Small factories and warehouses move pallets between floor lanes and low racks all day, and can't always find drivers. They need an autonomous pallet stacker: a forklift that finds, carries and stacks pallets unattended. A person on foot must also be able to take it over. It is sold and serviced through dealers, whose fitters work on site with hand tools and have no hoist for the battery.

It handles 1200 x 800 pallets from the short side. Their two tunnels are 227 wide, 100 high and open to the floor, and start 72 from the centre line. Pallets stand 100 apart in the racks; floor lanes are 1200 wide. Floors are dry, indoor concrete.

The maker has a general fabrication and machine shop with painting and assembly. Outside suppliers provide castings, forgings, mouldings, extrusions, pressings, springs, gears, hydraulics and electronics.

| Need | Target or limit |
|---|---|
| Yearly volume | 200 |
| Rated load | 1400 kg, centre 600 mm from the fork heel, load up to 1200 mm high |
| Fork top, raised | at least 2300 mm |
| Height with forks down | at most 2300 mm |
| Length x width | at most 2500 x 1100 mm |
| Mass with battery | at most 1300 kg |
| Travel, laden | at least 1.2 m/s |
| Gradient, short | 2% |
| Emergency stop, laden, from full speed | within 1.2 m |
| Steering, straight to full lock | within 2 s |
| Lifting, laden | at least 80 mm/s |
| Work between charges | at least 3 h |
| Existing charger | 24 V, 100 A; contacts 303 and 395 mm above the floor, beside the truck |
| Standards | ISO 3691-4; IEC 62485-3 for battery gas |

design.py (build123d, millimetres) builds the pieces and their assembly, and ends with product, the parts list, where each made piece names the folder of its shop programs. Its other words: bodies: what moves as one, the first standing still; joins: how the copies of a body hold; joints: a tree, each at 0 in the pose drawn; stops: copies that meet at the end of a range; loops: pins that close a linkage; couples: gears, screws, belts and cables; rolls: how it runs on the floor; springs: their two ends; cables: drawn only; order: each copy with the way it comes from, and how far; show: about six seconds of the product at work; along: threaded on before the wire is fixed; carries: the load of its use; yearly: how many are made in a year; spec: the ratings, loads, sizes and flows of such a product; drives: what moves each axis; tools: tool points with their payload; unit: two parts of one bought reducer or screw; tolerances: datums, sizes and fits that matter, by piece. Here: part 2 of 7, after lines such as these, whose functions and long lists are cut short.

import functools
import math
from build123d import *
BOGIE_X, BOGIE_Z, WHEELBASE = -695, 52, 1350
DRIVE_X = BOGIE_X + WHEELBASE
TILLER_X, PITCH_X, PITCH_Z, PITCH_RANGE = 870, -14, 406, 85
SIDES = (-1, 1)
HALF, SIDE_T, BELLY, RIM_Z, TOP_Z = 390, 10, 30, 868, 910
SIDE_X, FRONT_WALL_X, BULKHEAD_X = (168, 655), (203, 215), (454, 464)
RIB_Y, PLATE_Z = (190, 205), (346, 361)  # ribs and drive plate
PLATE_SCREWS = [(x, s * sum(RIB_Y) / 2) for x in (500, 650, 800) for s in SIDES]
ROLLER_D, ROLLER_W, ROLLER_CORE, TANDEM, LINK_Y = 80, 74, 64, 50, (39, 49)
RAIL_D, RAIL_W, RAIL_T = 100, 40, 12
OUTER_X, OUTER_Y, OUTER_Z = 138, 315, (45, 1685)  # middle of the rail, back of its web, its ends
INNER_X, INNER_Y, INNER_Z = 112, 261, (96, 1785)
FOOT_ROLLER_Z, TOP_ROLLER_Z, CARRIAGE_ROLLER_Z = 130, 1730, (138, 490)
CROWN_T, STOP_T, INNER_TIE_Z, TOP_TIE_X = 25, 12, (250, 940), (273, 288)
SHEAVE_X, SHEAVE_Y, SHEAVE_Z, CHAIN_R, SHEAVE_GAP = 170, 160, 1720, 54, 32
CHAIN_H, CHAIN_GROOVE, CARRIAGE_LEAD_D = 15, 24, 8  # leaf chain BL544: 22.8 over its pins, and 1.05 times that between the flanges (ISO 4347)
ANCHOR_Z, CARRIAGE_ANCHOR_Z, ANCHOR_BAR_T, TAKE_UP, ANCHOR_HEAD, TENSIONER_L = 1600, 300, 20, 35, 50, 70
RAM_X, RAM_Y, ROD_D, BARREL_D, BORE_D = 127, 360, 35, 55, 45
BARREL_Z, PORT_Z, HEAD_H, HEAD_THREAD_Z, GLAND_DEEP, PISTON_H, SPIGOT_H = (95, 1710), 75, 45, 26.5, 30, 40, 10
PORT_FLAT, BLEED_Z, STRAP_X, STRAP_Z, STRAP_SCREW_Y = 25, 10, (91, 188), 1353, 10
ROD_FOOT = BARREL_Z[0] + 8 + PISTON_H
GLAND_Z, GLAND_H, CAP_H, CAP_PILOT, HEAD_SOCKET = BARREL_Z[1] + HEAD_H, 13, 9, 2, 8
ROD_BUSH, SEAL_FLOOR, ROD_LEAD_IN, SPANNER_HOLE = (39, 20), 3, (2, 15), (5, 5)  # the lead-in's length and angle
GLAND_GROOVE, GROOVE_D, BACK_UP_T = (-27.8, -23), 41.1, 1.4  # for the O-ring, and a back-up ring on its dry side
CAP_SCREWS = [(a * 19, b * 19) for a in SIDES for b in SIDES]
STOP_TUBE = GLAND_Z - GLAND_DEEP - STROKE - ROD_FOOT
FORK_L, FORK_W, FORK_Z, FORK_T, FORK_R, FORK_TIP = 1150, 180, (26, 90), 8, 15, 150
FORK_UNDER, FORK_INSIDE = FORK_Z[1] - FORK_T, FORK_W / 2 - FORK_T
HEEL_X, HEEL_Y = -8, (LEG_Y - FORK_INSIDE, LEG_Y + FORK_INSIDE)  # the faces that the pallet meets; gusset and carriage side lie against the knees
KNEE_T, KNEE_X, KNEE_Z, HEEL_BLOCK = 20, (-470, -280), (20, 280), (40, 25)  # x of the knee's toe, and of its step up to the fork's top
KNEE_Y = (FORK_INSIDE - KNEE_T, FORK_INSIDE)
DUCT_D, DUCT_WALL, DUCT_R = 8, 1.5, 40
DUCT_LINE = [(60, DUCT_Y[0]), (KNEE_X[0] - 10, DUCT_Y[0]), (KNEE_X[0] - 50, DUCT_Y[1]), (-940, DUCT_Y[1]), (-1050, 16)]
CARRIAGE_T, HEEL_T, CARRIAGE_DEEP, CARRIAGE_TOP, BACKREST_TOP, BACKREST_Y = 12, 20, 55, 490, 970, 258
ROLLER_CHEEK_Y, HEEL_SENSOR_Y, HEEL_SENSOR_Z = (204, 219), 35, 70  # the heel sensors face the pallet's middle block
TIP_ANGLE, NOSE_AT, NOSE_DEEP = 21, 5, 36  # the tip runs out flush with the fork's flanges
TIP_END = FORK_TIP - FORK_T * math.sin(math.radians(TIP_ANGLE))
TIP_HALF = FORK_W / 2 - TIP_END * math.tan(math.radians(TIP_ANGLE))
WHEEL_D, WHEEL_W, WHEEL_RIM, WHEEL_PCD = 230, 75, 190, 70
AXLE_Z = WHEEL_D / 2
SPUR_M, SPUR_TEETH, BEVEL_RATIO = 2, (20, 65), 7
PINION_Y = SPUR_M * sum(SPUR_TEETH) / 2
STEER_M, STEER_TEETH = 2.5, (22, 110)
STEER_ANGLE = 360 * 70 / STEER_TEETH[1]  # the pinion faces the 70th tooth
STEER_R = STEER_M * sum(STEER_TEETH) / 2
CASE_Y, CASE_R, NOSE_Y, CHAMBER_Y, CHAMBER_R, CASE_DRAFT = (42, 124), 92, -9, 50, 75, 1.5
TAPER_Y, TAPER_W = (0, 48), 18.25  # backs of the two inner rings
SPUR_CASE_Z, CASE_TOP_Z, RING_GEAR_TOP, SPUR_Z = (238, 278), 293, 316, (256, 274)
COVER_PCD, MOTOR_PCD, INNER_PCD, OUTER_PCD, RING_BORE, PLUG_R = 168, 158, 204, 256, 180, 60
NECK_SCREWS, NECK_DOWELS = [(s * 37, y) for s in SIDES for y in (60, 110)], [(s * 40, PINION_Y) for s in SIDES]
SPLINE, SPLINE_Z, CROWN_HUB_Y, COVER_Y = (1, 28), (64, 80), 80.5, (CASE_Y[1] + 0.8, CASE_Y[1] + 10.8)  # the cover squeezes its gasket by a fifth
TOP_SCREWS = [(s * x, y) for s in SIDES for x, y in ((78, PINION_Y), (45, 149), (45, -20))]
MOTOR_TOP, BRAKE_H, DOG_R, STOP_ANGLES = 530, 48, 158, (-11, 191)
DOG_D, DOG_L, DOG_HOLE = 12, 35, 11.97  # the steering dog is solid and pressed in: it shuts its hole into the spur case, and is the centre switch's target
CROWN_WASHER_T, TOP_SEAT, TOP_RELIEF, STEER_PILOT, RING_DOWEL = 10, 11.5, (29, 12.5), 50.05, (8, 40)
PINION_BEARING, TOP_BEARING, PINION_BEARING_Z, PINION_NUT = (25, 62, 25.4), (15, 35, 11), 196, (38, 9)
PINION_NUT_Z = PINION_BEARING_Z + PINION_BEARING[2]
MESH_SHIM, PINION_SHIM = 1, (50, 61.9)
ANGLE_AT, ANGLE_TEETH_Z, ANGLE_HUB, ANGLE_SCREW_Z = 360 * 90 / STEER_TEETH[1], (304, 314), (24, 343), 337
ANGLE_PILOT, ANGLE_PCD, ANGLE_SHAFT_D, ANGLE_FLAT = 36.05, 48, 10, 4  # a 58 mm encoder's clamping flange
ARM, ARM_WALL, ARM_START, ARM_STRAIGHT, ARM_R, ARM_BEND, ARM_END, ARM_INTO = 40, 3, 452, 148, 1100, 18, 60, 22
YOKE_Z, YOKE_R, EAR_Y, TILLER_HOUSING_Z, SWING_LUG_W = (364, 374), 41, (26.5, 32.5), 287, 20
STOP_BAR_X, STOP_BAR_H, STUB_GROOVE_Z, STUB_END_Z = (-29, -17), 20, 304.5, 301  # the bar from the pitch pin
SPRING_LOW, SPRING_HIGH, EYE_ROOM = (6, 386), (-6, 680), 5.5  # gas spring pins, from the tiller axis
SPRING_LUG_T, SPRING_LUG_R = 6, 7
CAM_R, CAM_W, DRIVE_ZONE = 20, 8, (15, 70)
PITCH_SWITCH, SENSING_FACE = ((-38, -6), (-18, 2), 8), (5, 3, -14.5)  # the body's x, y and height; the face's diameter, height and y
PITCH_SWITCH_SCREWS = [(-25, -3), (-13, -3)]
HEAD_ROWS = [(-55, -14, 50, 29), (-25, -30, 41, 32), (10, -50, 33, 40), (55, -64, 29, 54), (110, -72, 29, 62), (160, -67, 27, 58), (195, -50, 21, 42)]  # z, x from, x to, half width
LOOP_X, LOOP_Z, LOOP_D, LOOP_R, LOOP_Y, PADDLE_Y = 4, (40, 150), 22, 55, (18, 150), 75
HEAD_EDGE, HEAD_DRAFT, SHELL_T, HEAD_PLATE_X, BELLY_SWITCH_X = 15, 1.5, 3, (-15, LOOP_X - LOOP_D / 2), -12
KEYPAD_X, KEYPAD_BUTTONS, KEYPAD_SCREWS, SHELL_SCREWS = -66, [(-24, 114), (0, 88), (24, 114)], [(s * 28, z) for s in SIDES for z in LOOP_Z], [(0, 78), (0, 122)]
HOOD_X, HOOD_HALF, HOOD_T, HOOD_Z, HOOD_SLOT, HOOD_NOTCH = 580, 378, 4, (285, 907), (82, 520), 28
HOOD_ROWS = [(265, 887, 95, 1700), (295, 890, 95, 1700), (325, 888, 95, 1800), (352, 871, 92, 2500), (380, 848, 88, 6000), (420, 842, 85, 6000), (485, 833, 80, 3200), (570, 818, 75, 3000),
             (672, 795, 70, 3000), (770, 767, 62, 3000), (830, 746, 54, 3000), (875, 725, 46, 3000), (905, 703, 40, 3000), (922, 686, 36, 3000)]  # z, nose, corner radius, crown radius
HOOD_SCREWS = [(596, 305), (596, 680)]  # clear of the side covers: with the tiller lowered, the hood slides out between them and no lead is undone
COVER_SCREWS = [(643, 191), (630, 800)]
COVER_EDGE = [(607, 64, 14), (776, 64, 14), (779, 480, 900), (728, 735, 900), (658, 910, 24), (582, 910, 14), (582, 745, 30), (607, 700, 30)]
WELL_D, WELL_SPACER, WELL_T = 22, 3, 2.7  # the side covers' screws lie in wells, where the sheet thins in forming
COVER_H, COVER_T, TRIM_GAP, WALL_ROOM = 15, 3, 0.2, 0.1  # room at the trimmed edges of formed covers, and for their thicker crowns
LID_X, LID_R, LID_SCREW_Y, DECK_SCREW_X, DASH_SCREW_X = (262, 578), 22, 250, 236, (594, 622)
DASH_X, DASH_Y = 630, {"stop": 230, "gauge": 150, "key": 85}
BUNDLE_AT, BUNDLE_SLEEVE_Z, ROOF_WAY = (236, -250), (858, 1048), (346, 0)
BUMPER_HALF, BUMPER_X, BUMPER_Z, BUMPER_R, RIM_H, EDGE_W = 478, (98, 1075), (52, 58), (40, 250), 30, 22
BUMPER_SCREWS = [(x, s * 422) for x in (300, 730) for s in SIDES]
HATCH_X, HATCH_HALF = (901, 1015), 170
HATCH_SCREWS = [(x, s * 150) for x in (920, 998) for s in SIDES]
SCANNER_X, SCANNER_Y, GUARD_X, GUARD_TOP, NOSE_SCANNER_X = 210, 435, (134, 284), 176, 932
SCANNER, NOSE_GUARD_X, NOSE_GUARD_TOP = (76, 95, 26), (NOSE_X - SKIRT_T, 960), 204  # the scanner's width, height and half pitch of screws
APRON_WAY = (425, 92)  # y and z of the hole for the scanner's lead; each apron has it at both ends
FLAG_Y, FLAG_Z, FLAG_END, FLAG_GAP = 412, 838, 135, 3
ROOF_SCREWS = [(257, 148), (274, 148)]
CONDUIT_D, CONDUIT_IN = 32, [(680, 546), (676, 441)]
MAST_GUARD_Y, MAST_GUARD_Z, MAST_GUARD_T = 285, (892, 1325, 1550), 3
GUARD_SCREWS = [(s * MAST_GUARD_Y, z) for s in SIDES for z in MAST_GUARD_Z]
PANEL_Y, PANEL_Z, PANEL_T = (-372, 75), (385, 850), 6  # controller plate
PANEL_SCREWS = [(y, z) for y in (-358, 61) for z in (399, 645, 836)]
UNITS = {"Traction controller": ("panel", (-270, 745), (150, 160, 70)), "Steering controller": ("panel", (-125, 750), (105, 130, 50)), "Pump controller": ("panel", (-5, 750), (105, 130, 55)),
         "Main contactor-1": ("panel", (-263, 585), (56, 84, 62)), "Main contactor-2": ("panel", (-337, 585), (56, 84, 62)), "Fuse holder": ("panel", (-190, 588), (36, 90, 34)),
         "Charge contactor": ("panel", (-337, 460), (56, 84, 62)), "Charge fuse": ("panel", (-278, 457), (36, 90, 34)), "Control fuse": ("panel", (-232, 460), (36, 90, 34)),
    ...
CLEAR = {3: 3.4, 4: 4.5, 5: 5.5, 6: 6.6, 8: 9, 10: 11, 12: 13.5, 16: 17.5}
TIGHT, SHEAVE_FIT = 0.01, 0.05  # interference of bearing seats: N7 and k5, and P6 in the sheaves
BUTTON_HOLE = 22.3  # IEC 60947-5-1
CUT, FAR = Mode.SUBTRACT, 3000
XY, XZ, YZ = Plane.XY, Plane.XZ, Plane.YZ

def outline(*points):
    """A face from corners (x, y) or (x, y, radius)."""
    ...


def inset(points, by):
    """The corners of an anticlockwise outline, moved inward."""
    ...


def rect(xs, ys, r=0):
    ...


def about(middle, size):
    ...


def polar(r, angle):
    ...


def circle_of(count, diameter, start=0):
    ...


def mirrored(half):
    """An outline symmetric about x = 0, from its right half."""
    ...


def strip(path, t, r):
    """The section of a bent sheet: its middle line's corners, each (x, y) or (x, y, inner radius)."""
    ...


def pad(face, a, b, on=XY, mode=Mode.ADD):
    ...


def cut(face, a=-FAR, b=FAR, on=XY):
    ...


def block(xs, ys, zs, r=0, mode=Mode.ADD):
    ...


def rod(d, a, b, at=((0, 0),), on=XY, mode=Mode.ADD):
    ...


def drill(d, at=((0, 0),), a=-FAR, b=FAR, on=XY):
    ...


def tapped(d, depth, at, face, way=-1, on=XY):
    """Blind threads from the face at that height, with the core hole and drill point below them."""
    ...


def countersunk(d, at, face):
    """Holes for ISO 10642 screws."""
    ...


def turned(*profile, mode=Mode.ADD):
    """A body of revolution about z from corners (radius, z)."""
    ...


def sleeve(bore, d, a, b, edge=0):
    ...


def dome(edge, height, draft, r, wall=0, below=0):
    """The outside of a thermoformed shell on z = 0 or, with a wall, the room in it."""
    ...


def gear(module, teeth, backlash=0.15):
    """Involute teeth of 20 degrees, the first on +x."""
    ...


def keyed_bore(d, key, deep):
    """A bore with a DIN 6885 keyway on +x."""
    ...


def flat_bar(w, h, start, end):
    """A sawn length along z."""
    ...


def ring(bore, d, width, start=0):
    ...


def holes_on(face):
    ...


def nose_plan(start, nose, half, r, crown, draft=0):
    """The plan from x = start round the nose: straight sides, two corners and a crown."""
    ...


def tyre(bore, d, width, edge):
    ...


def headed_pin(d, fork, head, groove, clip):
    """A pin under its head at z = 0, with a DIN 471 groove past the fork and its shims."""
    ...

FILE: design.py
def make_sheave():
    tread, lip, side, bore = CHAIN_R - CHAIN_H / 2, CHAIN_R + 3, CHAIN_GROOVE / 2, (62 - SHEAVE_FIT) / 2
    with BuildPart() as sheave:
        turned((28, -15), (lip, -15), (lip, -side), (tread, -side), (tread, side), (lip, side), (lip, 15), (31.5, 15), (bore, 14.5), (bore, -12), (28, -12))
    return sheave.part


def make_cable_pulley():  # for the carriage's lead, midway between the chains
    tread, lip, side, half = CHAIN_R - CARRIAGE_LEAD_D / 2, CHAIN_R + 6, CARRIAGE_LEAD_D / 2 + 1, SHEAVE_GAP / 2 - 0.5
    with BuildPart() as pulley:
        turned((12.6, -half), (lip, -half), (lip, -side), (tread, -side), (tread, side), (lip, side), (lip, half), (13.1, half), (12.6, half - 0.5))
    return pulley.part


def make_sheave_pin():
    return headed_pin(25, SHEAVE_GAP + 20, 34, 23.9, 1.2)


def make_carriage_stop():
    with BuildPart() as stop:
        block(about(0, RAIL_D + 6), about(0, 26), (0, STOP_T), 3)
        countersunk(6, [(a * (RAIL_D - RAIL_T) / 2, 0) for a in SIDES], STOP_T)
    return stop.part


def make_mast_guard():  # its slots keep fingers from the chains and ties
    low, top = MAST_GUARD_Z[0] - 12, MAST_GUARD_Z[-1] + 12
    with BuildPart() as guard:
        block(about(0, 2 * MAST_GUARD_Y + 30), (low, top), (0, MAST_GUARD_T), 6)
        with Locations((0, (low + top) / 2)), GridLocations(16, 160, 33, 4):
            Box(8, 148, 10, mode=CUT)
        drill(CLEAR[5], GUARD_SCREWS)
    return guard.part


# ---------------------------------------------------------------- Rams
def make_ram_base():
    top, port, r = BARREL_Z[0] - OUTER_Z[0], PORT_Z - OUTER_Z[0], BARREL_D / 2
    with BuildPart() as base:
        turned((0, -14), (9.4, -14), (10, -13.4), (10, 0), (r - 1, 0), (r, 1), (r, top), (BORE_D / 2 - 0.1, top), (BORE_D / 2 - 0.1, top + 7), (BORE_D / 2 - 1.1, top + 8), (0, top + 8))
        tapped(10, 20, [(0, 0)], -14, 1)
        turned((0, port - 2.4), (4, port), (4, top + 8), (0, top + 8), mode=CUT)  # oil way
        block((PORT_FLAT, r), about(0, BARREL_D), about(port, 22), mode=CUT)  # face for the elbow's seal
        tapped(14, 18, [(0, port)], PORT_FLAT, -1, YZ)
    return base.part


def make_ram_barrel():
    with BuildPart() as barrel:
        sleeve(BORE_D, BARREL_D, 0, BARREL_Z[1] - BARREL_Z[0])
    return barrel.part


def make_ram_head():  # a socket centres it on the barrel; thread M48 x 1.5 for the gland, over a narrower bore for its O-ring
    socket = BARREL_D / 2 + 0.1
    with BuildPart() as head:
        turned((BORE_D / 2, 0), (socket, 0), (socket, -HEAD_SOCKET), (30.5, -HEAD_SOCKET), (31, 0.5 - HEAD_SOCKET), (31, HEAD_H - 0.5), (30.5, HEAD_H), (24, HEAD_H), (24, HEAD_THREAD_Z), (23.25, HEAD_THREAD_Z), (23.25, 25), (BORE_D / 2, 23))
        drill(6, [(0, BLEED_Z)], b=0, on=YZ)  # for the bleed valve
    return head.part


def make_ram_gland():  # seats for the rod's bush, a 35 x 45 x 7 rod seal and an O-ring with its back-up ring; thread M48 x 1.5
    r, low, nose, root, bush = ROD_D / 2 + 0.5, -GLAND_DEEP, BORE_D / 2 - 0.05, GROOVE_D / 2, (ROD_BUSH[0] - TIGHT) / 2
    wet, dry = GLAND_GROOVE
    with BuildPart() as gland:
        turned((r, low), (nose - 0.6, low), (nose, low + 1), (nose, wet), (root, wet), (root, dry), (nose, dry), (nose, -17.5), (24, -16), (24, -4), (22.8, -4), (22.8, 0), (31, 0), (31, GLAND_H),
               (22.8, GLAND_H), (22.5, GLAND_H - 0.8), (22.5, SEAL_FLOOR), (bush + 0.3, SEAL_FLOOR), (bush, SEAL_FLOOR - 0.8), (bush, SEAL_FLOOR - ROD_BUSH[1]), (r, SEAL_FLOOR - ROD_BUSH[1]))
        drill(4, CAP_SCREWS, 0)
        for s in SIDES:  # for a hook spanner, DIN 1810 B
            drill(SPANNER_HOLE[0], [(0, GLAND_H / 2)], s * (31 - SPANNER_HOLE[1]), s * 32, YZ)
    return gland.part


def make_ram_cap():  # its pilot shuts the seal's seat and centres it; it carries the wiper
    r, pilot = ROD_D / 2 + 0.25, 22.48
    with BuildPart() as cap:
        turned((r, -CAP_PILOT), (pilot - 0.3, -CAP_PILOT), (pilot, 0.3 - CAP_PILOT), (pilot, 0), (31, 0), (31, CAP_H), (21.5, CAP_H), (21.5, CAP_H - 5), (r, CAP_H - 5))
        drill(CLEAR[4], CAP_SCREWS)
    return cap.part


def make_ram_rod():  # its top has the lead-in for the seal's lip
    length, r, (run, angle) = INNER_Z[1] - ROD_FOOT, ROD_D / 2, ROD_LEAD_IN
    with BuildPart() as bar:
        turned((0, 0), (r, 0), (r, length - run), (r - run * math.tan(math.radians(angle)), length), (0, length))
        tapped(16, 28, [(0, 0)], 0, 1)
        tapped(12, 24, [(0, 0)], length)
    return bar.part


def make_ram_piston():  # guides the plunger; the oil passes its cross groove and its two flats
    r = BORE_D / 2 - 0.12
    with BuildPart() as piston:
        turned((0, -PISTON_H), (r - 1, -PISTON_H), (r, 1 - PISTON_H), (r, -SPIGOT_H), (19.03, -SPIGOT_H), (19.03, -0.6), (18.4, 0), (6.6, 0), (6.6, 4), (8, 4), (8, 22.5), (6.5, 24), (0, 24))
        for s in SIDES:
            block(about(s * 25, 10), about(0, 60), (-PISTON_H, 0), mode=CUT)
        block(about(0, BORE_D), about(0, 8), (-PISTON_H, 3 - PISTON_H), mode=CUT)
    return piston.part


def make_ram_stop_tube():
    with BuildPart() as tube:
        sleeve(36, 42, -SPIGOT_H, STOP_TUBE)
        drill(38, b=0)
    return tube.part


# ---------------------------------------------------------------- Carriage
def make_fork():
    y, top = (FORK_W - FORK_T) / 2, FORK_Z[1] - FORK_T / 2
    with BuildPart() as fork:
        pad(strip([(-y, FORK_Z[0]), (-y, top), (y, top), (y, FORK_Z[0])], FORK_T, FORK_R), FORK_TIP - FORK_L, CARRIAGE_DEEP, YZ)
        cut(rect(about(BOGIE_X, 2 * TANDEM + 50), about(0, ROLLER_W + 10), 10))  # the load rollers rise into it as the bogie swings
        for s in SIDES:  # at the heel the knees take the place of the bends
            block((KNEE_X[1], FAR), (s * KNEE_Y[0], s * FORK_W), (FORK_UNDER - FORK_R, FAR), mode=CUT)
            block((HEEL_X, FAR), (s * KNEE_Y[0], s * FORK_W), (0, FAR), mode=CUT)
    return fork.part


def make_fork_bar():  # the knee, with fillets of 6 to the fork's flange and top and of 8 to the carriage plate
    (toe, step), (low, top), bend = KNEE_X, KNEE_Z, FORK_UNDER - FORK_R
    with BuildPart() as bar:
        pad(outline((toe, bend), (toe, bend - 14), (step + 80, low, 200), (CARRIAGE_DEEP, low, 4), (CARRIAGE_DEEP, top - 80), (CARRIAGE_T + 16, top), (CARRIAGE_T, top),
                    (CARRIAGE_T, FORK_Z[1]), (step, FORK_Z[1]), (step, bend)), 0, KNEE_T)
    return bar.part


def make_heel_block():
    return flat_bar(*HEEL_BLOCK, -KNEE_Y[0], KNEE_Y[0])


def make_fork_duct():
    with BuildPart() as duct:
        with BuildLine() as path:
            FilletPolyline(*DUCT_LINE, radius=DUCT_R)
        with BuildSketch(Plane(DUCT_LINE[0], z_dir=(1, 0, 0))):
            Circle(DUCT_D / 2)
            Circle(DUCT_D / 2 - DUCT_WALL, mode=CUT)
        sweep(path=path.wire())
    return duct.part


def make_fork_tip():
    half = [(0, TIP_HALF, 6), (TIP_END, FORK_W / 2), (FORK_TIP, FORK_W / 2)]
    with BuildPart() as tip:
        pad(outline(*[(p[0], -p[1], *p[2:]) for p in half], *reversed(half)), 0, FORK_T)
    return tip.part


def make_fork_tip_cheek():  # from the fork's flange forward
    length = (TIP_END - NOSE_AT) / math.cos(math.radians(TIP_ANGLE))
    with BuildPart() as cheek:
        pad(outline((0, 0), (-length, 0), (-length, -NOSE_DEEP), (0, FORK_Z[0] - FORK_UNDER)), -FORK_T / 2, FORK_T / 2)
    return cheek.part


def make_fork_nose():  # M18 x 1 for the tip sensor
    half = TIP_HALF + NOSE_AT * math.tan(math.radians(TIP_ANGLE)) - FORK_T / math.cos(math.radians(TIP_ANGLE))
    with BuildPart() as nose:
        block(about(0, 2 * math.floor(half)), (-NOSE_DEEP, 0), (0, 10))
        drill(18, [(0, -NOSE_DEEP / 2)])
    return nose.part


def make_carriage_plate():
    with BuildPart() as plate:
        tongue = (HEEL_SENSOR_Y + 22, HEEL_SENSOR_Z - 20)
        pad(mirrored([(*tongue, 10), (tongue[0], FORK_Z[1], 6), (HEEL_Y[1], FORK_Z[1]), (HEEL_Y[1], CARRIAGE_TOP)]), 0, CARRIAGE_T)
        cut(rect((-130, 130), (345, 440), 20))
        drill(36, [UNITS["Pallet camera"][1]])
        drill(5, holes_on("carriage"))
        drill(18, [(s * HEEL_SENSOR_Y, HEEL_SENSOR_Z) for s in SIDES])
    return plate.part


def make_carriage_side():
    with BuildPart() as bar:
        pad(outline((HEEL_X, FORK_Z[0] + 6, 4), (CARRIAGE_DEEP, FORK_Z[0] + 6, 4), (CARRIAGE_DEEP, CARRIAGE_TOP, 4), (HEEL_X, CARRIAGE_TOP, 10)), 0, HEEL_T)
        drill(10, [(8, 62)])  # drain
    return bar.part


def make_carriage_gusset():
    with BuildPart() as gusset:
        pad(outline((HEEL_X, FORK_Z[0] + 6), (CARRIAGE_DEEP, FORK_Z[0] + 6), (CARRIAGE_DEEP, CARRIAGE_ANCHOR_Z), (CARRIAGE_T, CARRIAGE_ANCHOR_Z), (CARRIAGE_T, FORK_Z[1]), (HEEL_X, FORK_Z[1])), 0, HEEL_T)
    return gusset.part


def make_carriage_cheek():  # its foot sits over the heel block
    back, top, shelf = INNER_X + 33, CARRIAGE_ROLLER_Z[1] + 33, CARRIAGE_TOP - CARRIAGE_T
    x, z = CARRIAGE_T + HEEL_BLOCK[0], FORK_Z[1] + HEEL_BLOCK[1]
    with BuildPart() as cheek:
        pad(outline((CARRIAGE_T, z), (x, z), (x, FORK_Z[1]), (CARRIAGE_DEEP + 10, FORK_Z[1]), (back, CARRIAGE_ROLLER_Z[0] - 34, 20), (back, top, 20), (80, top, 20), (CARRIAGE_DEEP + 3, shelf),
                    (CARRIAGE_T, shelf)), 0, ROLLER_CHEEK_Y[1] - ROLLER_CHEEK_Y[0])
        drill(25, [(INNER_X, z) for z in CARRIAGE_ROLLER_Z])
    return cheek.part


def make_carriage_top_bar():
    with BuildPart() as bar:
        block((CARRIAGE_T, CARRIAGE_DEEP), (-HEEL_Y[1], HEEL_Y[1]), (0, CARRIAGE_T))
    return bar.part


def make_carriage_anchor_bar():
    with BuildPart() as bar:
        block((CARRIAGE_T, INNER_X + 30), about(0, 2 * ROLLER_CHEEK_Y[0]), (0, ANCHOR_BAR_T))
        drill(CLEAR[16], [(SHEAVE_X - CHAIN_R, s * SHEAVE_Y) for s in SIDES])
        drill(16, [(SHEAVE_X - CHAIN_R, 0)])  # cable tensioner
    return bar.part


def make_backrest_post():
    with BuildPart() as post:
        block(about(0, 40), about(0, 40), (CARRIAGE_TOP, BACKREST_TOP), 5)
        block(about(0, 34), about(0, 34), (-FAR, FAR), 2, CUT)
    return post.part


def make_backrest_bar():
    with BuildPart() as bar:
        block(about(0, 2 * BACKREST_Y + 10), about(0, 40), (0, 6))
    return bar.part


def make_height_flag():
    t = 5
    with BuildPart() as flag:
        pad(strip([(CARRIAGE_T - t / 2, -BACKREST_Y + 10), (CARRIAGE_T - t / 2, -FLAG_Y), (FLAG_END, -FLAG_Y)], t, t), -27, 27)
    return flag.part


# ---------------------------------------------------------------- Drive unit
def make_drive_wheel():
    side, rim = WHEEL_W / 2, WHEEL_RIM / 2
    with BuildPart() as wheel:
        turned((20, -side), (rim, -side), (rim, side), (84, side), (80, 12 - side), (20.5, 12 - side), (20, 11.5 - side))
        drill(CLEAR[10], circle_of(5, WHEEL_PCD))
    return wheel.part


def make_drive_tyre():
    return tyre(WHEEL_RIM, WHEEL_D, WHEEL_W, 5)


def key_seat(r, width, deep, ends):
    """A DIN 6885 seat on the +x side of a shaft."""
    cut(rect(about(0, width), ends, width / 2), r - deep, r + 1, YZ)


def wheel_shaft_profile(stock=0):
    """The turned shaft, with stock on the seats of seal and bearings."""
    face, (start, end), seal, seat, step = 12 - WHEEL_W / 2, SPLINE_Z, 22.5 + stock, 17.51 + stock, TAPER_Y[1] + MESH_SHIM + 1
    return [(0, face - 9), (19.4, face - 9), (19.98, face - 8.4), (19.98, face), (46, face), (46, face + 14), (seal, face + 14), (seal, -1), (22, 0), (seat, 0), (seat, step - 1),
            (17, step), (12.5, step), (12.5, start), (14.9, start), (14.9, end - 0.6), (14.3, end), (0, end)]


def make_wheel_shaft():  # a spline takes the braking torque of 364 N m to the crown wheel
    with BuildPart() as shaft:
        turned(*wheel_shaft_profile())
        cut(rect(about(0, 40), about(0, 40)) - gear(*SPLINE), *SPLINE_Z)
        drill(10, circle_of(5, WHEEL_PCD))
        tapped(10, 24, [(0, 0)], SPLINE_Z[1])
    return shaft.part


CONE_W = 17


def make_cone_spacer():  # ground to the length that preloads the taper bearings; the crown wheel's screw clamps through it
    return ring(35.2, 42, TAPER_Y[1] - TAPER_Y[0] - 2 * CONE_W)


def make_bearing_spacer():  # through it the spur case clamps the outer ring of the 3305
    return ring(PINION_SHIM[0] + 2, PINION_SHIM[1], SPUR_CASE_Z[0] - PINION_NUT_Z - MESH_SHIM)


def make_crown_washer():  # wider than the spline, it takes the screw's 30 kN to the hub's face
    return ring(CLEAR[10], 46, CROWN_WASHER_T)


def bevel_case_body(stock=0):
    """The casting, z along the wheel shaft; it parts at the back of the chamber."""
    r, neck, slope, top = CASE_R, SPUR_CASE_Z[0] - AXLE_Z, math.tan(math.radians(CASE_DRAFT)), CASE_Y[1]
    edge = [(-r, -r, r), (r, -r, r), (r, 18, r - 2), (50, neck + 3, 8), (-50, neck + 3, 8), (-r, 18, r - 2)]
    ends = [(Pos(0, 0, z) * outline(*inset(edge, (z - top) * slope))).outer_wire() for z in (CASE_Y[0], top + stock)]
    with BuildPart() as case:
        add(Solid.make_loft(ends, ruled=True))
        turned((0, NOSE_Y - stock), (48 - stock * slope, NOSE_Y - stock), (48 + (CASE_Y[0] - NOSE_Y) * slope, CASE_Y[0], 4), (60, CASE_Y[0]), (60, CASE_Y[0] + 2), (0, CASE_Y[0] + 2))
        turned((0, CHAMBER_Y), (CHAMBER_R - (top - CHAMBER_Y) * slope, CHAMBER_Y, 3), (CHAMBER_R + 5 * slope, top + 5), (0, top + 5), mode=CUT)
    return case.part


def make_bevel_case():
    neck = SPUR_CASE_Z[0] - AXLE_Z
    with BuildPart() as case:
        add(bevel_case_body())
        block(about(0, 300), (neck, neck + 20), (0, 200), mode=CUT)
        drill(62)
        drill(72 - TIGHT, b=TAPER_Y[0] + TAPER_W)  # taper roller bearings 30207 and the lip seal
        drill(72 - TIGHT, a=TAPER_Y[1] - TAPER_W, b=CHAMBER_Y + 1)
        drill(PINION_SHIM[0], [(0, PINION_Y)], -neck, -60, XZ)
        drill(PINION_BEARING[1] - TIGHT, [(0, PINION_Y)], -neck, AXLE_Z + MESH_SHIM - PINION_BEARING_Z, XZ)
        tapped(6, 12, circle_of(6, COVER_PCD), CASE_Y[1])
        tapped(8, 16, NECK_SCREWS, -neck, 1, XZ)
        drill(NECK_DOWEL_D, NECK_DOWELS, -neck, 10 - neck, XZ)
    return case.part


def make_case_gasket():
    with BuildPart() as gasket:
        sleeve(2 * CHAMBER_R, 2 * CASE_R, 0, 1)
        drill(CLEAR[6], circle_of(6, COVER_PCD))
    return gasket.part


def make_case_cover():
    with BuildPart() as cover:
        rod(2 * CASE_R, 0, COVER_Y[1] - COVER_Y[0])
        drill(CLEAR[6], circle_of(6, COVER_PCD))
        drill(12, [(0, s * PLUG_R) for s in SIDES])  # for the breather, where it is filled, and the drain
    return cover.part


SPUR_CASE_EDGE = [(-50, -45, 35), (50, -45, 35), (86, 60, 70), (86, PINION_Y + 86, 86), (-86, PINION_Y + 86, 86), (-86, 60, 70)]
INNER_DOWELS, OUTER_DOWELS = circle_of(2, INNER_PCD), circle_of(2, OUTER_PCD, STEER_ANGLE + 60)  # they centre the ring gear on the ball ring, and that on the steering motor's pilot
SPUR_POCKETS, SPUR_FLOOR, CASE_DOWELS = [(140, (0, PINION_Y)), (56, (0, 0))], 8, [(s * 60, 22) for s in SIDES]
# The first dowel places the case top by a reamed hole, and the second clocks it by a slot along their line: its length, width and depth
CASE_DOWEL_D, DOWEL_SLOT = 6, (8, 6.06, 13.5)
DOWEL_SLOT_X, DOWEL_SLOT_Y = about(CASE_DOWELS[1][0], DOWEL_SLOT[0]), about(CASE_DOWELS[1][1], DOWEL_SLOT[1])
# The neck's dowels place the spur case in the same way; the slot's length and width
NECK_DOWEL_D, NECK_SLOT = 8, (9, 8.06)
NECK_SLOT_X, NECK_SLOT_Y = about(NECK_DOWELS[1][0], NECK_SLOT[0]), about(NECK_DOWELS[1][1], NECK_SLOT[1])


def make_spur_case():  # packed with grease; both its faces take liquid gasket
    high = SPUR_CASE_Z[1] - SPUR_CASE_Z[0]
    with BuildPart() as case:
        pad(outline(*SPUR_CASE_EDGE), 0, high)
        for d, at in SPUR_POCKETS:
            drill(d, [at], SPUR_FLOOR)
        drill(40, [(0, PINION_Y)])
        drill(CLEAR[8], NECK_SCREWS)
        drill(NECK_DOWEL_D, NECK_DOWELS[:1])
        cut(rect(NECK_SLOT_X, NECK_SLOT_Y, NECK_SLOT[1] / 2), 0, SPUR_FLOOR)
        tapped(6, 14, TOP_SCREWS, high)
        drill(CASE_DOWEL_D, CASE_DOWELS)
    return case.part


def make_case_top():
    t = CASE_TOP_Z - SPUR_CASE_Z[1]
    with BuildPart() as top:
        pad(outline((-115, -115, 115), (115, -115, 115), (115, 20, 115), (72, PINION_Y + 86, 80), (-72, PINION_Y + 86, 80), (-115, 20, 115)), 0, t)
        drill(60)  # pilot of the motor
        drill(TOP_BEARING[1] - TIGHT, [(0, PINION_Y)], 0, TOP_SEAT)  # the roller bearing lets the pinion follow its shims
        drill(TOP_RELIEF[0], [(0, PINION_Y)], 0, TOP_RELIEF[1])  # clears its inner ring
        drill(8, circle_of(4, MOTOR_PCD, 45) + circle_of(8, INNER_PCD, 22.5))
        drill(RING_DOWEL[0], INNER_DOWELS)
        countersunk(6, TOP_SCREWS, t)
        drill(CASE_DOWEL_D, CASE_DOWELS[:1])
        cut(rect(DOWEL_SLOT_X, DOWEL_SLOT_Y, DOWEL_SLOT[1] / 2), 0, DOWEL_SLOT[2])
        drill(DOG_HOLE, [(0, DOG_R)])
    return top.part


def make_motor_pinion():
    with BuildPart() as pinion:
        pad(gear(SPUR_M, SPUR_TEETH[0]), 0, 20)
        keyed_bore(19, 6, 2.8)
    return pinion.part


def make_spur_wheel():
    with BuildPart() as wheel:
        pad(gear(SPUR_M, SPUR_TEETH[1]), SPUR_Z[0] - SPUR_CASE_Z[0], SPUR_Z[1] - SPUR_CASE_Z[0])
        turned((0, 0), (14.5, 0), (14.5, 2), (17, 4.5), (17, 20), (0, 20))
        keyed_bore(20 - TIGHT, 6, 2.8)
    return wheel.part


def make_ring_gear():
    with BuildPart() as ring:
        pad(gear(STEER_M, STEER_TEETH[1]), 0, RING_GEAR_TOP - CASE_TOP_Z)
        drill(RING_BORE)
        drill(CLEAR[8], circle_of(8, INNER_PCD, 22.5))
        drill(RING_DOWEL[0], INNER_DOWELS)
    return ring.part


def make_steering_pinion():
    with BuildPart() as pinion:
        pad(gear(STEER_M, STEER_TEETH[0]), 0, 21)
        keyed_bore(19, 6, 2.8)
    return pinion.part


def make_encoder_pinion():  # its set screw bears on the flat of the encoder's shaft
    (low, high), (hub, top) = ANGLE_TEETH_Z, ANGLE_HUB
    with BuildPart() as pinion:
        pad(gear(STEER_M, STEER_TEETH[0]), 0, high - low)
        rod(hub, high - low, top - low)
        drill(ANGLE_SHAFT_D)
        drill(5, [(0, ANGLE_SCREW_Z - low)], 0, on=YZ)
    return pinion.part


STEER_AT, ENCODER_AT = polar(STEER_R, STEER_ANGLE), polar(STEER_R, ANGLE_AT)
ENCODER_SCREWS = [(ENCODER_AT[0] + u, ENCODER_AT[1] + v) for u, v in circle_of(3, ANGLE_PCD, ANGLE_AT)]
STEER_SCREWS = [(STEER_AT[0] + u, STEER_AT[1] + v) for u, v in circle_of(4, 100, STEER_ANGLE + 45)]
RING_SCREWS = circle_of(6, OUTER_PCD, STEER_ANGLE + 30)
HOUSING_SCREWS = [polar(27, s * a) for a in (65, 150) for s in SIDES]  # their heads clear the skirt


def make_drive_plate():
    x0, x1, nose, y = BULKHEAD_X[1] + 2 - DRIVE_X, 826 - DRIVE_X, TILLER_X - DRIVE_X, RIB_Y[1] + 8
    half = [(x0, y, 6), (x1, y, 12), (x1, 58, 2), (nose - 8, 58, 10), (nose + 37, 28, 20)]
    with BuildPart() as plate:
        pad(outline(*[(a, -b, r) for a, b, r in half], *reversed(half)), 0, PLATE_Z[1] - PLATE_Z[0])
        drill(230)
        drill(CLEAR[10], RING_SCREWS)
        drill(CLEAR[8], [(x - DRIVE_X, y) for x, y in PLATE_SCREWS])
        drill(STEER_PILOT, [STEER_AT])
        drill(ANGLE_PILOT, [ENCODER_AT])
        drill(CLEAR[4], ENCODER_SCREWS)
        drill(RING_DOWEL[0], OUTER_DOWELS)
        drill(6, STEER_SCREWS + [(nose + u, v) for u, v in HOUSING_SCREWS])
        drill(12, [(0, DOG_R)])  # centre switch
        drill(26, [(nose, 0)])
    return plate.part


def make_steering_stop():  # meets the dog at 93 degrees
    return flat_bar(15, 30, -42, 0)


def make_gear_guard():  # behind the tiller's slot
    with BuildPart() as guard:
        block(about(0, 2 * HOOD_SLOT[0] + 60), (CASE_TOP_Z + 3, PLATE_Z[0]), (0, 3))
    return guard.part


# ---------------------------------------------------------------- Tiller, about its upright axis
def make_tiller_housing():
    low, top = TILLER_HOUSING_Z, PLATE_Z[0]
    with BuildPart() as housing:
        turned((18.03, low), (34, low), (35, low + 1), (35, top), (14.5, top), (14, top - 0.5), (14, low + 20), (18.03, low + 20))
        drill(CLEAR[6], HOUSING_SCREWS)
        drill(5, [(0, low + 6)], -40, 0, XZ)  # set screw of the angle sensor
    return housing.part

def make_tiller_stub():
    groove, end, r = STUB_GROOVE_Z, STUB_END_Z, 12.47
    with BuildPart() as stub:
        turned((0, end), (11.9, end), (r, end + 0.5), (r, groove - 1.3), (11.95, groove - 1.3), (11.95, groove), (r, groove), (r, YOKE_Z[0]), (YOKE_R, YOKE_Z[0]), (YOKE_R, YOKE_Z[1]), (0, YOKE_Z[1]))
        tapped(3, 6, PITCH_SWITCH_SCREWS, YOKE_Z[1])
    return stub.part


def make_swing_lug():
    with BuildPart() as lug:
        block((0, YOKE_R + 9), about(0, SWING_LUG_W), (0, 8))
        drill(2 * YOKE_R)
    return lug.part


def make_swing_stop():
    return flat_bar(10, 12, 0, 20)


def make_tiller_stop_bar():
    return flat_bar(STOP_BAR_X[1] - STOP_BAR_X[0], STOP_BAR_H, -EAR_Y[0], EAR_Y[0])


def make_spring_lug():  # one stands close on each side of the gas spring's eye and carries the pin
    x, z = SPRING_LOW
    with BuildPart() as lug:
        block(about(x, 2 * SPRING_LUG_R), (YOKE_Z[1], z), (0, SPRING_LUG_T))
        rod(2 * SPRING_LUG_R, 0, SPRING_LUG_T, [SPRING_LOW])
        drill(8.2, [SPRING_LOW])
    return lug.part


def make_arm_spring_sleeve():  # keeps the gas spring's eye in the middle
    return ring(8.1, 10, ARM / 2 - EYE_ROOM)


def make_friction_disc():
    with BuildPart() as disc:
        sleeve(26, 42, 0, YOKE_Z[0] - PLATE_Z[1])
    return disc.part


def make_tiller_ear():
    with BuildPart() as ear:
        pad(outline((-24, YOKE_Z[1]), (21, YOKE_Z[1]), (21, 398, 10), (2, PITCH_Z + STOP_BAR_H, 14), (-40, PITCH_Z + STOP_BAR_H, 2), (-40, 398, 8)), 0, EAR_Y[1] - EAR_Y[0])
        drill(16.2, [(PITCH_X, PITCH_Z)])
        drill(8.2, [SPRING_LOW])
    return ear.part


def make_tiller_foot():  # upright, its shoulder lies on the stop bar; lowered, its tail meets the bar from below
    tail, hub = 180 + PITCH_RANGE, 16
    with BuildPart() as foot:
        pad(outline((STOP_BAR_X[0], STOP_BAR_H), (-hub, STOP_BAR_H), (*polar(hub / math.cos(math.radians(PITCH_RANGE / 2)), 180 + PITCH_RANGE / 2), 15), polar(hub, tail), polar(29, tail), polar(29, 294),
                    polar(21.5, 310), (24, 0, 16), polar(21.5, 54), polar(40, 54), (31, 42), (31, 84, 5), (-3, 84, 5), (STOP_BAR_X[0], 32, 8)), 0, 6)
        drill(16.2)
    return foot.part


def make_pitch_cam():  # its lobe stands over the switch within the drive zone, so a broken lead brakes too
    early = math.degrees(math.asin(SENSING_FACE[0] / 4 / CAM_R))  # the switch answers once the lobe covers a quarter of its face
    start, end = 270 + DRIVE_ZONE[0] + early, 270 + DRIVE_ZONE[1] - early
    with BuildPart() as cam:
        with BuildSketch():
            with BuildLine():
                ThreePointArc(*[polar(CAM_R, a) for a in (start, (start + end) / 2, end)])
                Polyline(polar(CAM_R, end), (0, 0), polar(CAM_R, start))
            make_face()
            Circle(14)
        extrude(amount=CAM_W)
        drill(16.2)
    return cam.part


ARM_TURN = (-ARM_R * (1 - math.cos(math.radians(ARM_BEND))), ARM_START + ARM_STRAIGHT + ARM_R * math.sin(math.radians(ARM_BEND)))
HEAD_ZERO, ARM_TIP = (tuple(a + b for a, b in zip(ARM_TURN, polar(run, 90 + ARM_BEND))) for run in (ARM_END, ARM_END + ARM_INTO))


def make_tiller_arm():
    with BuildPart() as arm:
        with BuildLine(XZ) as path:
            Line((0, ARM_START), (0, ARM_START + ARM_STRAIGHT))
            TangentArc((0, ARM_START + ARM_STRAIGHT), ARM_TURN, tangent=(0, 1))
            Line(ARM_TURN, ARM_TIP)
        with BuildSketch(XY.offset(ARM_START)):
            RectangleRounded(ARM, ARM, 6)
            RectangleRounded(ARM - 2 * ARM_WALL, ARM - 2 * ARM_WALL, 3, mode=CUT)
        sweep(path=path.wire())
        drill(10.2, [SPRING_HIGH], on=XZ)
    return arm.part


def make_pitch_pin():
    return headed_pin(16, 2 * EAR_Y[1], 24, 15.2, 1)


def make_yoke_spring_pin():
    return headed_pin(8, 2 * EAR_Y[1], 13, 7.6, 0.8)


def make_arm_spring_pin():
    return headed_pin(8, ARM, 13, 7.6, 0.8)


def head_body(s, wall=0):
    """The front or rear half of the head, drafted from the parting in the plane of the handles; with a wall, the room in it."""
    slope, (low, *_), (high, *_), wires = math.tan(math.radians(HEAD_DRAFT)), HEAD_ROWS[0], HEAD_ROWS[-1], []
    for z, front, rear, half in HEAD_ROWS:
        x, y = (rear if s > 0 else front) - s * wall, half - wall
        narrow = y - abs(x - LOOP_X) * slope
        wires.append((Pos(0, 0, z) * outline((LOOP_X, -y), (x, -narrow, HEAD_EDGE - wall), (x, narrow, HEAD_EDGE - wall), (LOOP_X, y))).outer_wire())
    back, low, high = LOOP_X + s * 100, low + wall + 0.5, high - wall - 0.5
    with BuildPart() as half_body:
        add(Solid.make_loft(wires))
        pad(outline((LOOP_X - s, low - slope), (back, low + 100 * slope), (back, high - 100 * slope), (LOOP_X - s, high + slope)), -100, 100, XZ, Mode.INTERSECT)
    return half_body.part


def well(s, d, floor, at):
    """A drafted round that opens from its floor toward the front or rear of the head."""
    return Plane((floor, *at), z_dir=(s, 0, 0)).location * Solid.make_cone(d / 2, d / 2 + 80 * math.tan(math.radians(1)), 80)


def head_wells(s):
    """Floor, width, hole and place of each sunk screw and button."""
    if s > 0:
        return [(HEAD_PLATE_X[1] + SHELL_T, 10, CLEAR[5], at) for at in SHELL_SCREWS]
    return [(HEAD_PLATE_X[0] - SHELL_T, 10, 7, at) for at in KEYPAD_SCREWS] + [(KEYPAD_X, 21, 16.2, at) for at in KEYPAD_BUTTONS]


@functools.cache
def head_envelope(s):
    with BuildPart() as outside:
        add(head_body(s))
        for floor, d, _, at in head_wells(s):
            if s > 0:  # these bosses reach past the parting
                add(split(well(s, d + 4, floor - SHELL_T, at), YZ.offset(LOOP_X + 1), Keep.BOTTOM, mode=Mode.PRIVATE))
            add(well(s, d, floor, at), mode=CUT)
    return outside.part


@functools.cache
def head_shell(s):
    with BuildPart() as room:
        add(head_body(s, SHELL_T))
        for floor, d, _, at in head_wells(s):
            add(well(s, d + 4, floor - s * SHELL_T, at), mode=CUT)
    with BuildPart() as shell:
        add(head_envelope(s))
        add(room.part, mode=CUT)
        for floor, _, hole, at in head_wells(s):
            drill(hole, [at], floor - SHELL_T - 1, floor + SHELL_T + 1, YZ)
        cut(rect(about(0, ARM + 1), about(0, ARM + 1)), -75, -35, XY.rotated((0, -ARM_BEND, 0)))  # for the arm
        for side in SIDES:
            drill(LOOP_D + 0.6, [(LOOP_X, z) for z in LOOP_Z], side * 38, side * 70, XZ)
    return shell.part


def make_tiller_head():
    return head_shell(1)


def make_tiller_keypad():
    with BuildPart() as keypad:
        add(head_shell(-1))
        drill(20, [(BELLY_SWITCH_X, 0)], HEAD_ROWS[-1][0] - 10)
    return keypad.part


def make_head_plate():  # straddles the arm and carries the handles
    half = [(8, 60, 6), (8, 34, 4), (ARM / 2, 25, 3), (ARM / 2, -14), (29, -14), (38, 22, 10), (38, 163, 8)]
    with BuildPart() as plate:
        pad(mirrored(half), 0, HEAD_PLATE_X[1] - HEAD_PLATE_X[0])
        drill(CLEAR[5], KEYPAD_SCREWS)
        drill(5, SHELL_SCREWS)
    return plate.part


def make_tiller_loop():
    with BuildPart() as loop:
        with BuildLine(YZ) as path:
            Line((LOOP_Y[0], LOOP_Z[0]), (LOOP_Y[1], LOOP_Z[0]))
            ThreePointArc((LOOP_Y[1], LOOP_Z[0]), (LOOP_Y[1] + LOOP_R, sum(LOOP_Z) / 2), (LOOP_Y[1], LOOP_Z[1]))
            Line((LOOP_Y[1], LOOP_Z[1]), (LOOP_Y[0], LOOP_Z[1]))
        with BuildSketch(Plane((0, LOOP_Y[0], LOOP_Z[0]), z_dir=(0, 1, 0))):
            Circle(LOOP_D / 2)
            Circle(LOOP_D / 2 - 2.5, mode=CUT)
        sweep(path=path.wire())
        drill(5, [p for p in KEYPAD_SCREWS if p[0] > 0], on=YZ)
        drill(4.5, [(PADDLE_Y, LOOP_Z[1])], on=YZ)  # lead of the paddle
    return loop.part


# ---------------------------------------------------------------- Covers
@functools.cache
def hood_body(wall=0):
    """The outside of the hood or, with a wall, the room in it; both run past the trim lines."""
    wires, start, draft = [], HOOD_X - 20, 3
    for k, (z, nose, r, crown) in enumerate(HOOD_ROWS):
        rows = HOOD_ROWS[max(k - 1, 0):k + 2]
        level = sum(math.hypot(1, (a[1] - b[1]) / (a[0] - b[0])) for a, b in zip(rows, rows[1:])) / (len(rows) - 1)  # a leaning wall, cut level, is so much thicker
        half = HOOD_HALF + (HOOD_X - start + wall) * math.tan(math.radians(draft)) - wall
        wires.append((Pos(0, 0, z) * nose_plan(start - wall, nose - wall * level, half, r - wall, crown, draft)).outer_wire())
    return Solid.make_loft(wires)


def make_hood():
    with BuildPart() as hood:
        add(hood_body())
        add(hood_body(HOOD_T), mode=CUT)
        block((HOOD_X, FAR), about(0, FAR), (HOOD_Z[0], HOOD_Z[1] - TRIM_GAP), mode=Mode.INTERSECT)
        cut(rect(about(0, 2 * HOOD_SLOT[0]), (200, HOOD_SLOT[1]), 30), on=YZ)  # for the tiller
        drill(9, HOOD_SCREWS, on=XZ)
        for x, z in CONDUIT_IN:  # the hood comes off past the leads
            cut(rect((HOOD_X - 1, x + 12), about(z, HOOD_NOTCH)), 0, FAR, XZ)
    return hood.part


def cover_edge(s):
    return [(-s * x, z, r) for x, z, r in COVER_EDGE][::-s]


def cover_body(s, wall=0, below=0):
    """The outside of a side cover with its wells or, with a wall, the room in it."""
    top, floor, r = COVER_H - wall, WELL_SPACER + (0 if wall else WELL_T), WELL_D / 2 + wall
    section = outline((0, floor), (r - 1.5, floor, 2 + wall), (r, top, 1.5 + COVER_T - wall), (r + 7, top), (r + 7, top + 1), (0, top + 1))
    with BuildPart() as body:
        add(dome(cover_edge(s), COVER_H, 5, 9, wall, below))
        for x, z in COVER_SCREWS:
            revolve(Pos(-s * x, z) * (XZ * section), Axis((-s * x, z, 0), (0, 0, 1)), mode=CUT)
    return body.part


def side_cover(s):
    with BuildPart() as cover:
        add(cover_body(s))
        add(cover_body(s, COVER_T, 1), mode=CUT)
        block(about(0, 2 * FAR), about(0, 2 * FAR), (0, TRIM_GAP), mode=CUT)
        drill(CLEAR[6], [(-s * x, z) for x, z in COVER_SCREWS])
        if s < 0:
            drill(CONDUIT_D - 1, CONDUIT_IN)  # they grip the conduits
    return cover.part


def make_side_cover_near():
    return side_cover(-1)


def make_side_cover_far():
    return side_cover(1)


def make_battery_lid():
    y = HALF - 1
    with BuildPart() as lid:
        pad(strip([(-y, RIM_Z), (-y, TOP_Z - 1), (y, TOP_Z - 1), (y, RIM_Z)], 2, LID_R), *LID_X, YZ)
        drill(CLEAR[6], [(sum(BULKHEAD_X) / 2, s * LID_SCREW_Y) for s in SIDES])
    return lid.part


def make_lid_end():
    with BuildPart() as end:
        pad(mirrored([(HALF - 2, RIM_Z + 1), (HALF - 2, TOP_Z - 2, LID_R)]), 0, 2)
        with Locations((0, (RIM_Z + TOP_Z - 1) / 2)), GridLocations(115, 15, 6, 2):  # for the battery's gas
            Box(100, 8, 10, mode=CUT)
    return end.part


def make_lid_mat():
    with BuildPart() as mat:
        block((LID_X[0] + 6, LID_X[1] - 4), about(0, 2 * (HALF - LID_R - 3)), (0, 4), 12)
        drill(16, [(sum(BULKHEAD_X) / 2, s * LID_SCREW_Y) for s in SIDES])
    return mat.part


def make_cable_deck():
    with BuildPart() as deck:
        block((FRONT_WALL_X[0], LID_X[0] - 1), (-HALF, HALF), (0, 3), 3)
        drill(CLEAR[5], [(DECK_SCREW_X, s * (HALF - SIDE_T / 2)) for s in SIDES])
        drill(CONDUIT_D - 1, [BUNDLE_AT])  # it grips the conduit
    return deck.part


def make_dash():
    half = [(LID_X[1] + 3, HALF - 0.2), (634, HALF - 0.2, 10), (684, HOOD_HALF - 8, 30)]
    with BuildPart() as dash:
        pad(outline(*[(p[0], -p[1], *p[2:]) for p in half], (720, 0, 3000), *reversed(half)), 0, TOP_Z - HOOD_Z[1])
        drill(CLEAR[5], [(x, s * (HALF - SIDE_T / 2)) for x in DASH_SCREW_X for s in SIDES])
        drill(BUTTON_HOLE, [(DASH_X, DASH_Y["stop"]), (DASH_X, DASH_Y["key"])])
        drill(52.4, [(DASH_X, DASH_Y["gauge"])])
    return dash.part


def make_controller_plate():
    with BuildPart() as plate:
        block(PANEL_Y, PANEL_Z, (0, PANEL_T), 8)
        drill(CLEAR[6], PANEL_SCREWS)
        drill(5, holes_on("panel"))
    return plate.part


# ---------------------------------------------------------------- Automation kit
def make_bumper_plate():
    (x0, x1), y, gap = BUMPER_X, BUMPER_HALF, HALF + 2
    half = [(HATCH_X[0], gap, 3), (x0, gap, 4), (x0, y, BUMPER_R[0]), (x1, y, BUMPER_R[1])]
    with BuildPart() as plate:
        pad(outline(*half, *[(a, -b, r) for a, b, r in reversed(half)]), 0, BUMPER_Z[1] - BUMPER_Z[0])
        cut(rect((HATCH_X[0] + 14, HATCH_X[1] - 14), about(0, 250), 8))
        drill(CLEAR[8], BUMPER_SCREWS)
        drill(5, HATCH_SCREWS)
        drill(CLEAR[5], [(SCANNER_X + a * SCANNER[2], s * SCANNER_Y) for a in SIDES for s in SIDES])
    return plate.part


def bumper_line(out):
    """Half the bumper's edge, so far out from the plate's."""
    (x0, x1), y = BUMPER_X, BUMPER_HALF + out
    return [(x0 - out, HALF + 8), (x0 - out, y), (x1 + out, y)]


def make_bumper_rim():
    start, front, nose = bumper_line(-2)
    with BuildPart() as rim:
        pad(strip([start, (*front, BUMPER_R[0] - 4), (*nose, BUMPER_R[1] - 4), (nose[0], 0.5)], 4, 0), -RIM_H / 2, RIM_H / 2)
    return rim.part


def make_scanner_apron():
    x, y = (GUARD_X[1] - GUARD_X[0] - 3) / 2, BUMPER_HALF - 1.5 - SCANNER_Y
    with BuildPart() as apron:
        pad(strip([(-x, 5 - y), (-x, y), (x, y), (x, 5 - y)], 3, 3), 0, 64)
        cut(rect(about(0, 34), (26, 46), 5), on=XZ)  # shows the scanner's lamps
        drill(16, [(APRON_WAY[0] - SCANNER_Y, APRON_WAY[1] - BUMPER_Z[1])], on=YZ)
    return apron.part


def scanner_roof(s):
    with BuildPart() as roof:
        pad(strip([(s * (HALF + 1.5), 136), (s * (HALF + 1.5), GUARD_TOP - 1.5), (s * (BUMPER_HALF - 1.5), GUARD_TOP - 1.5), (s * (BUMPER_HALF - 1.5), 156)], 3, 3), *GUARD_X, YZ)
        drill(CLEAR[5], ROOF_SCREWS, on=XZ)
    return roof.part


def make_scanner_roof_near():
    return scanner_roof(-1)


def make_scanner_roof_far():
    return scanner_roof(1)
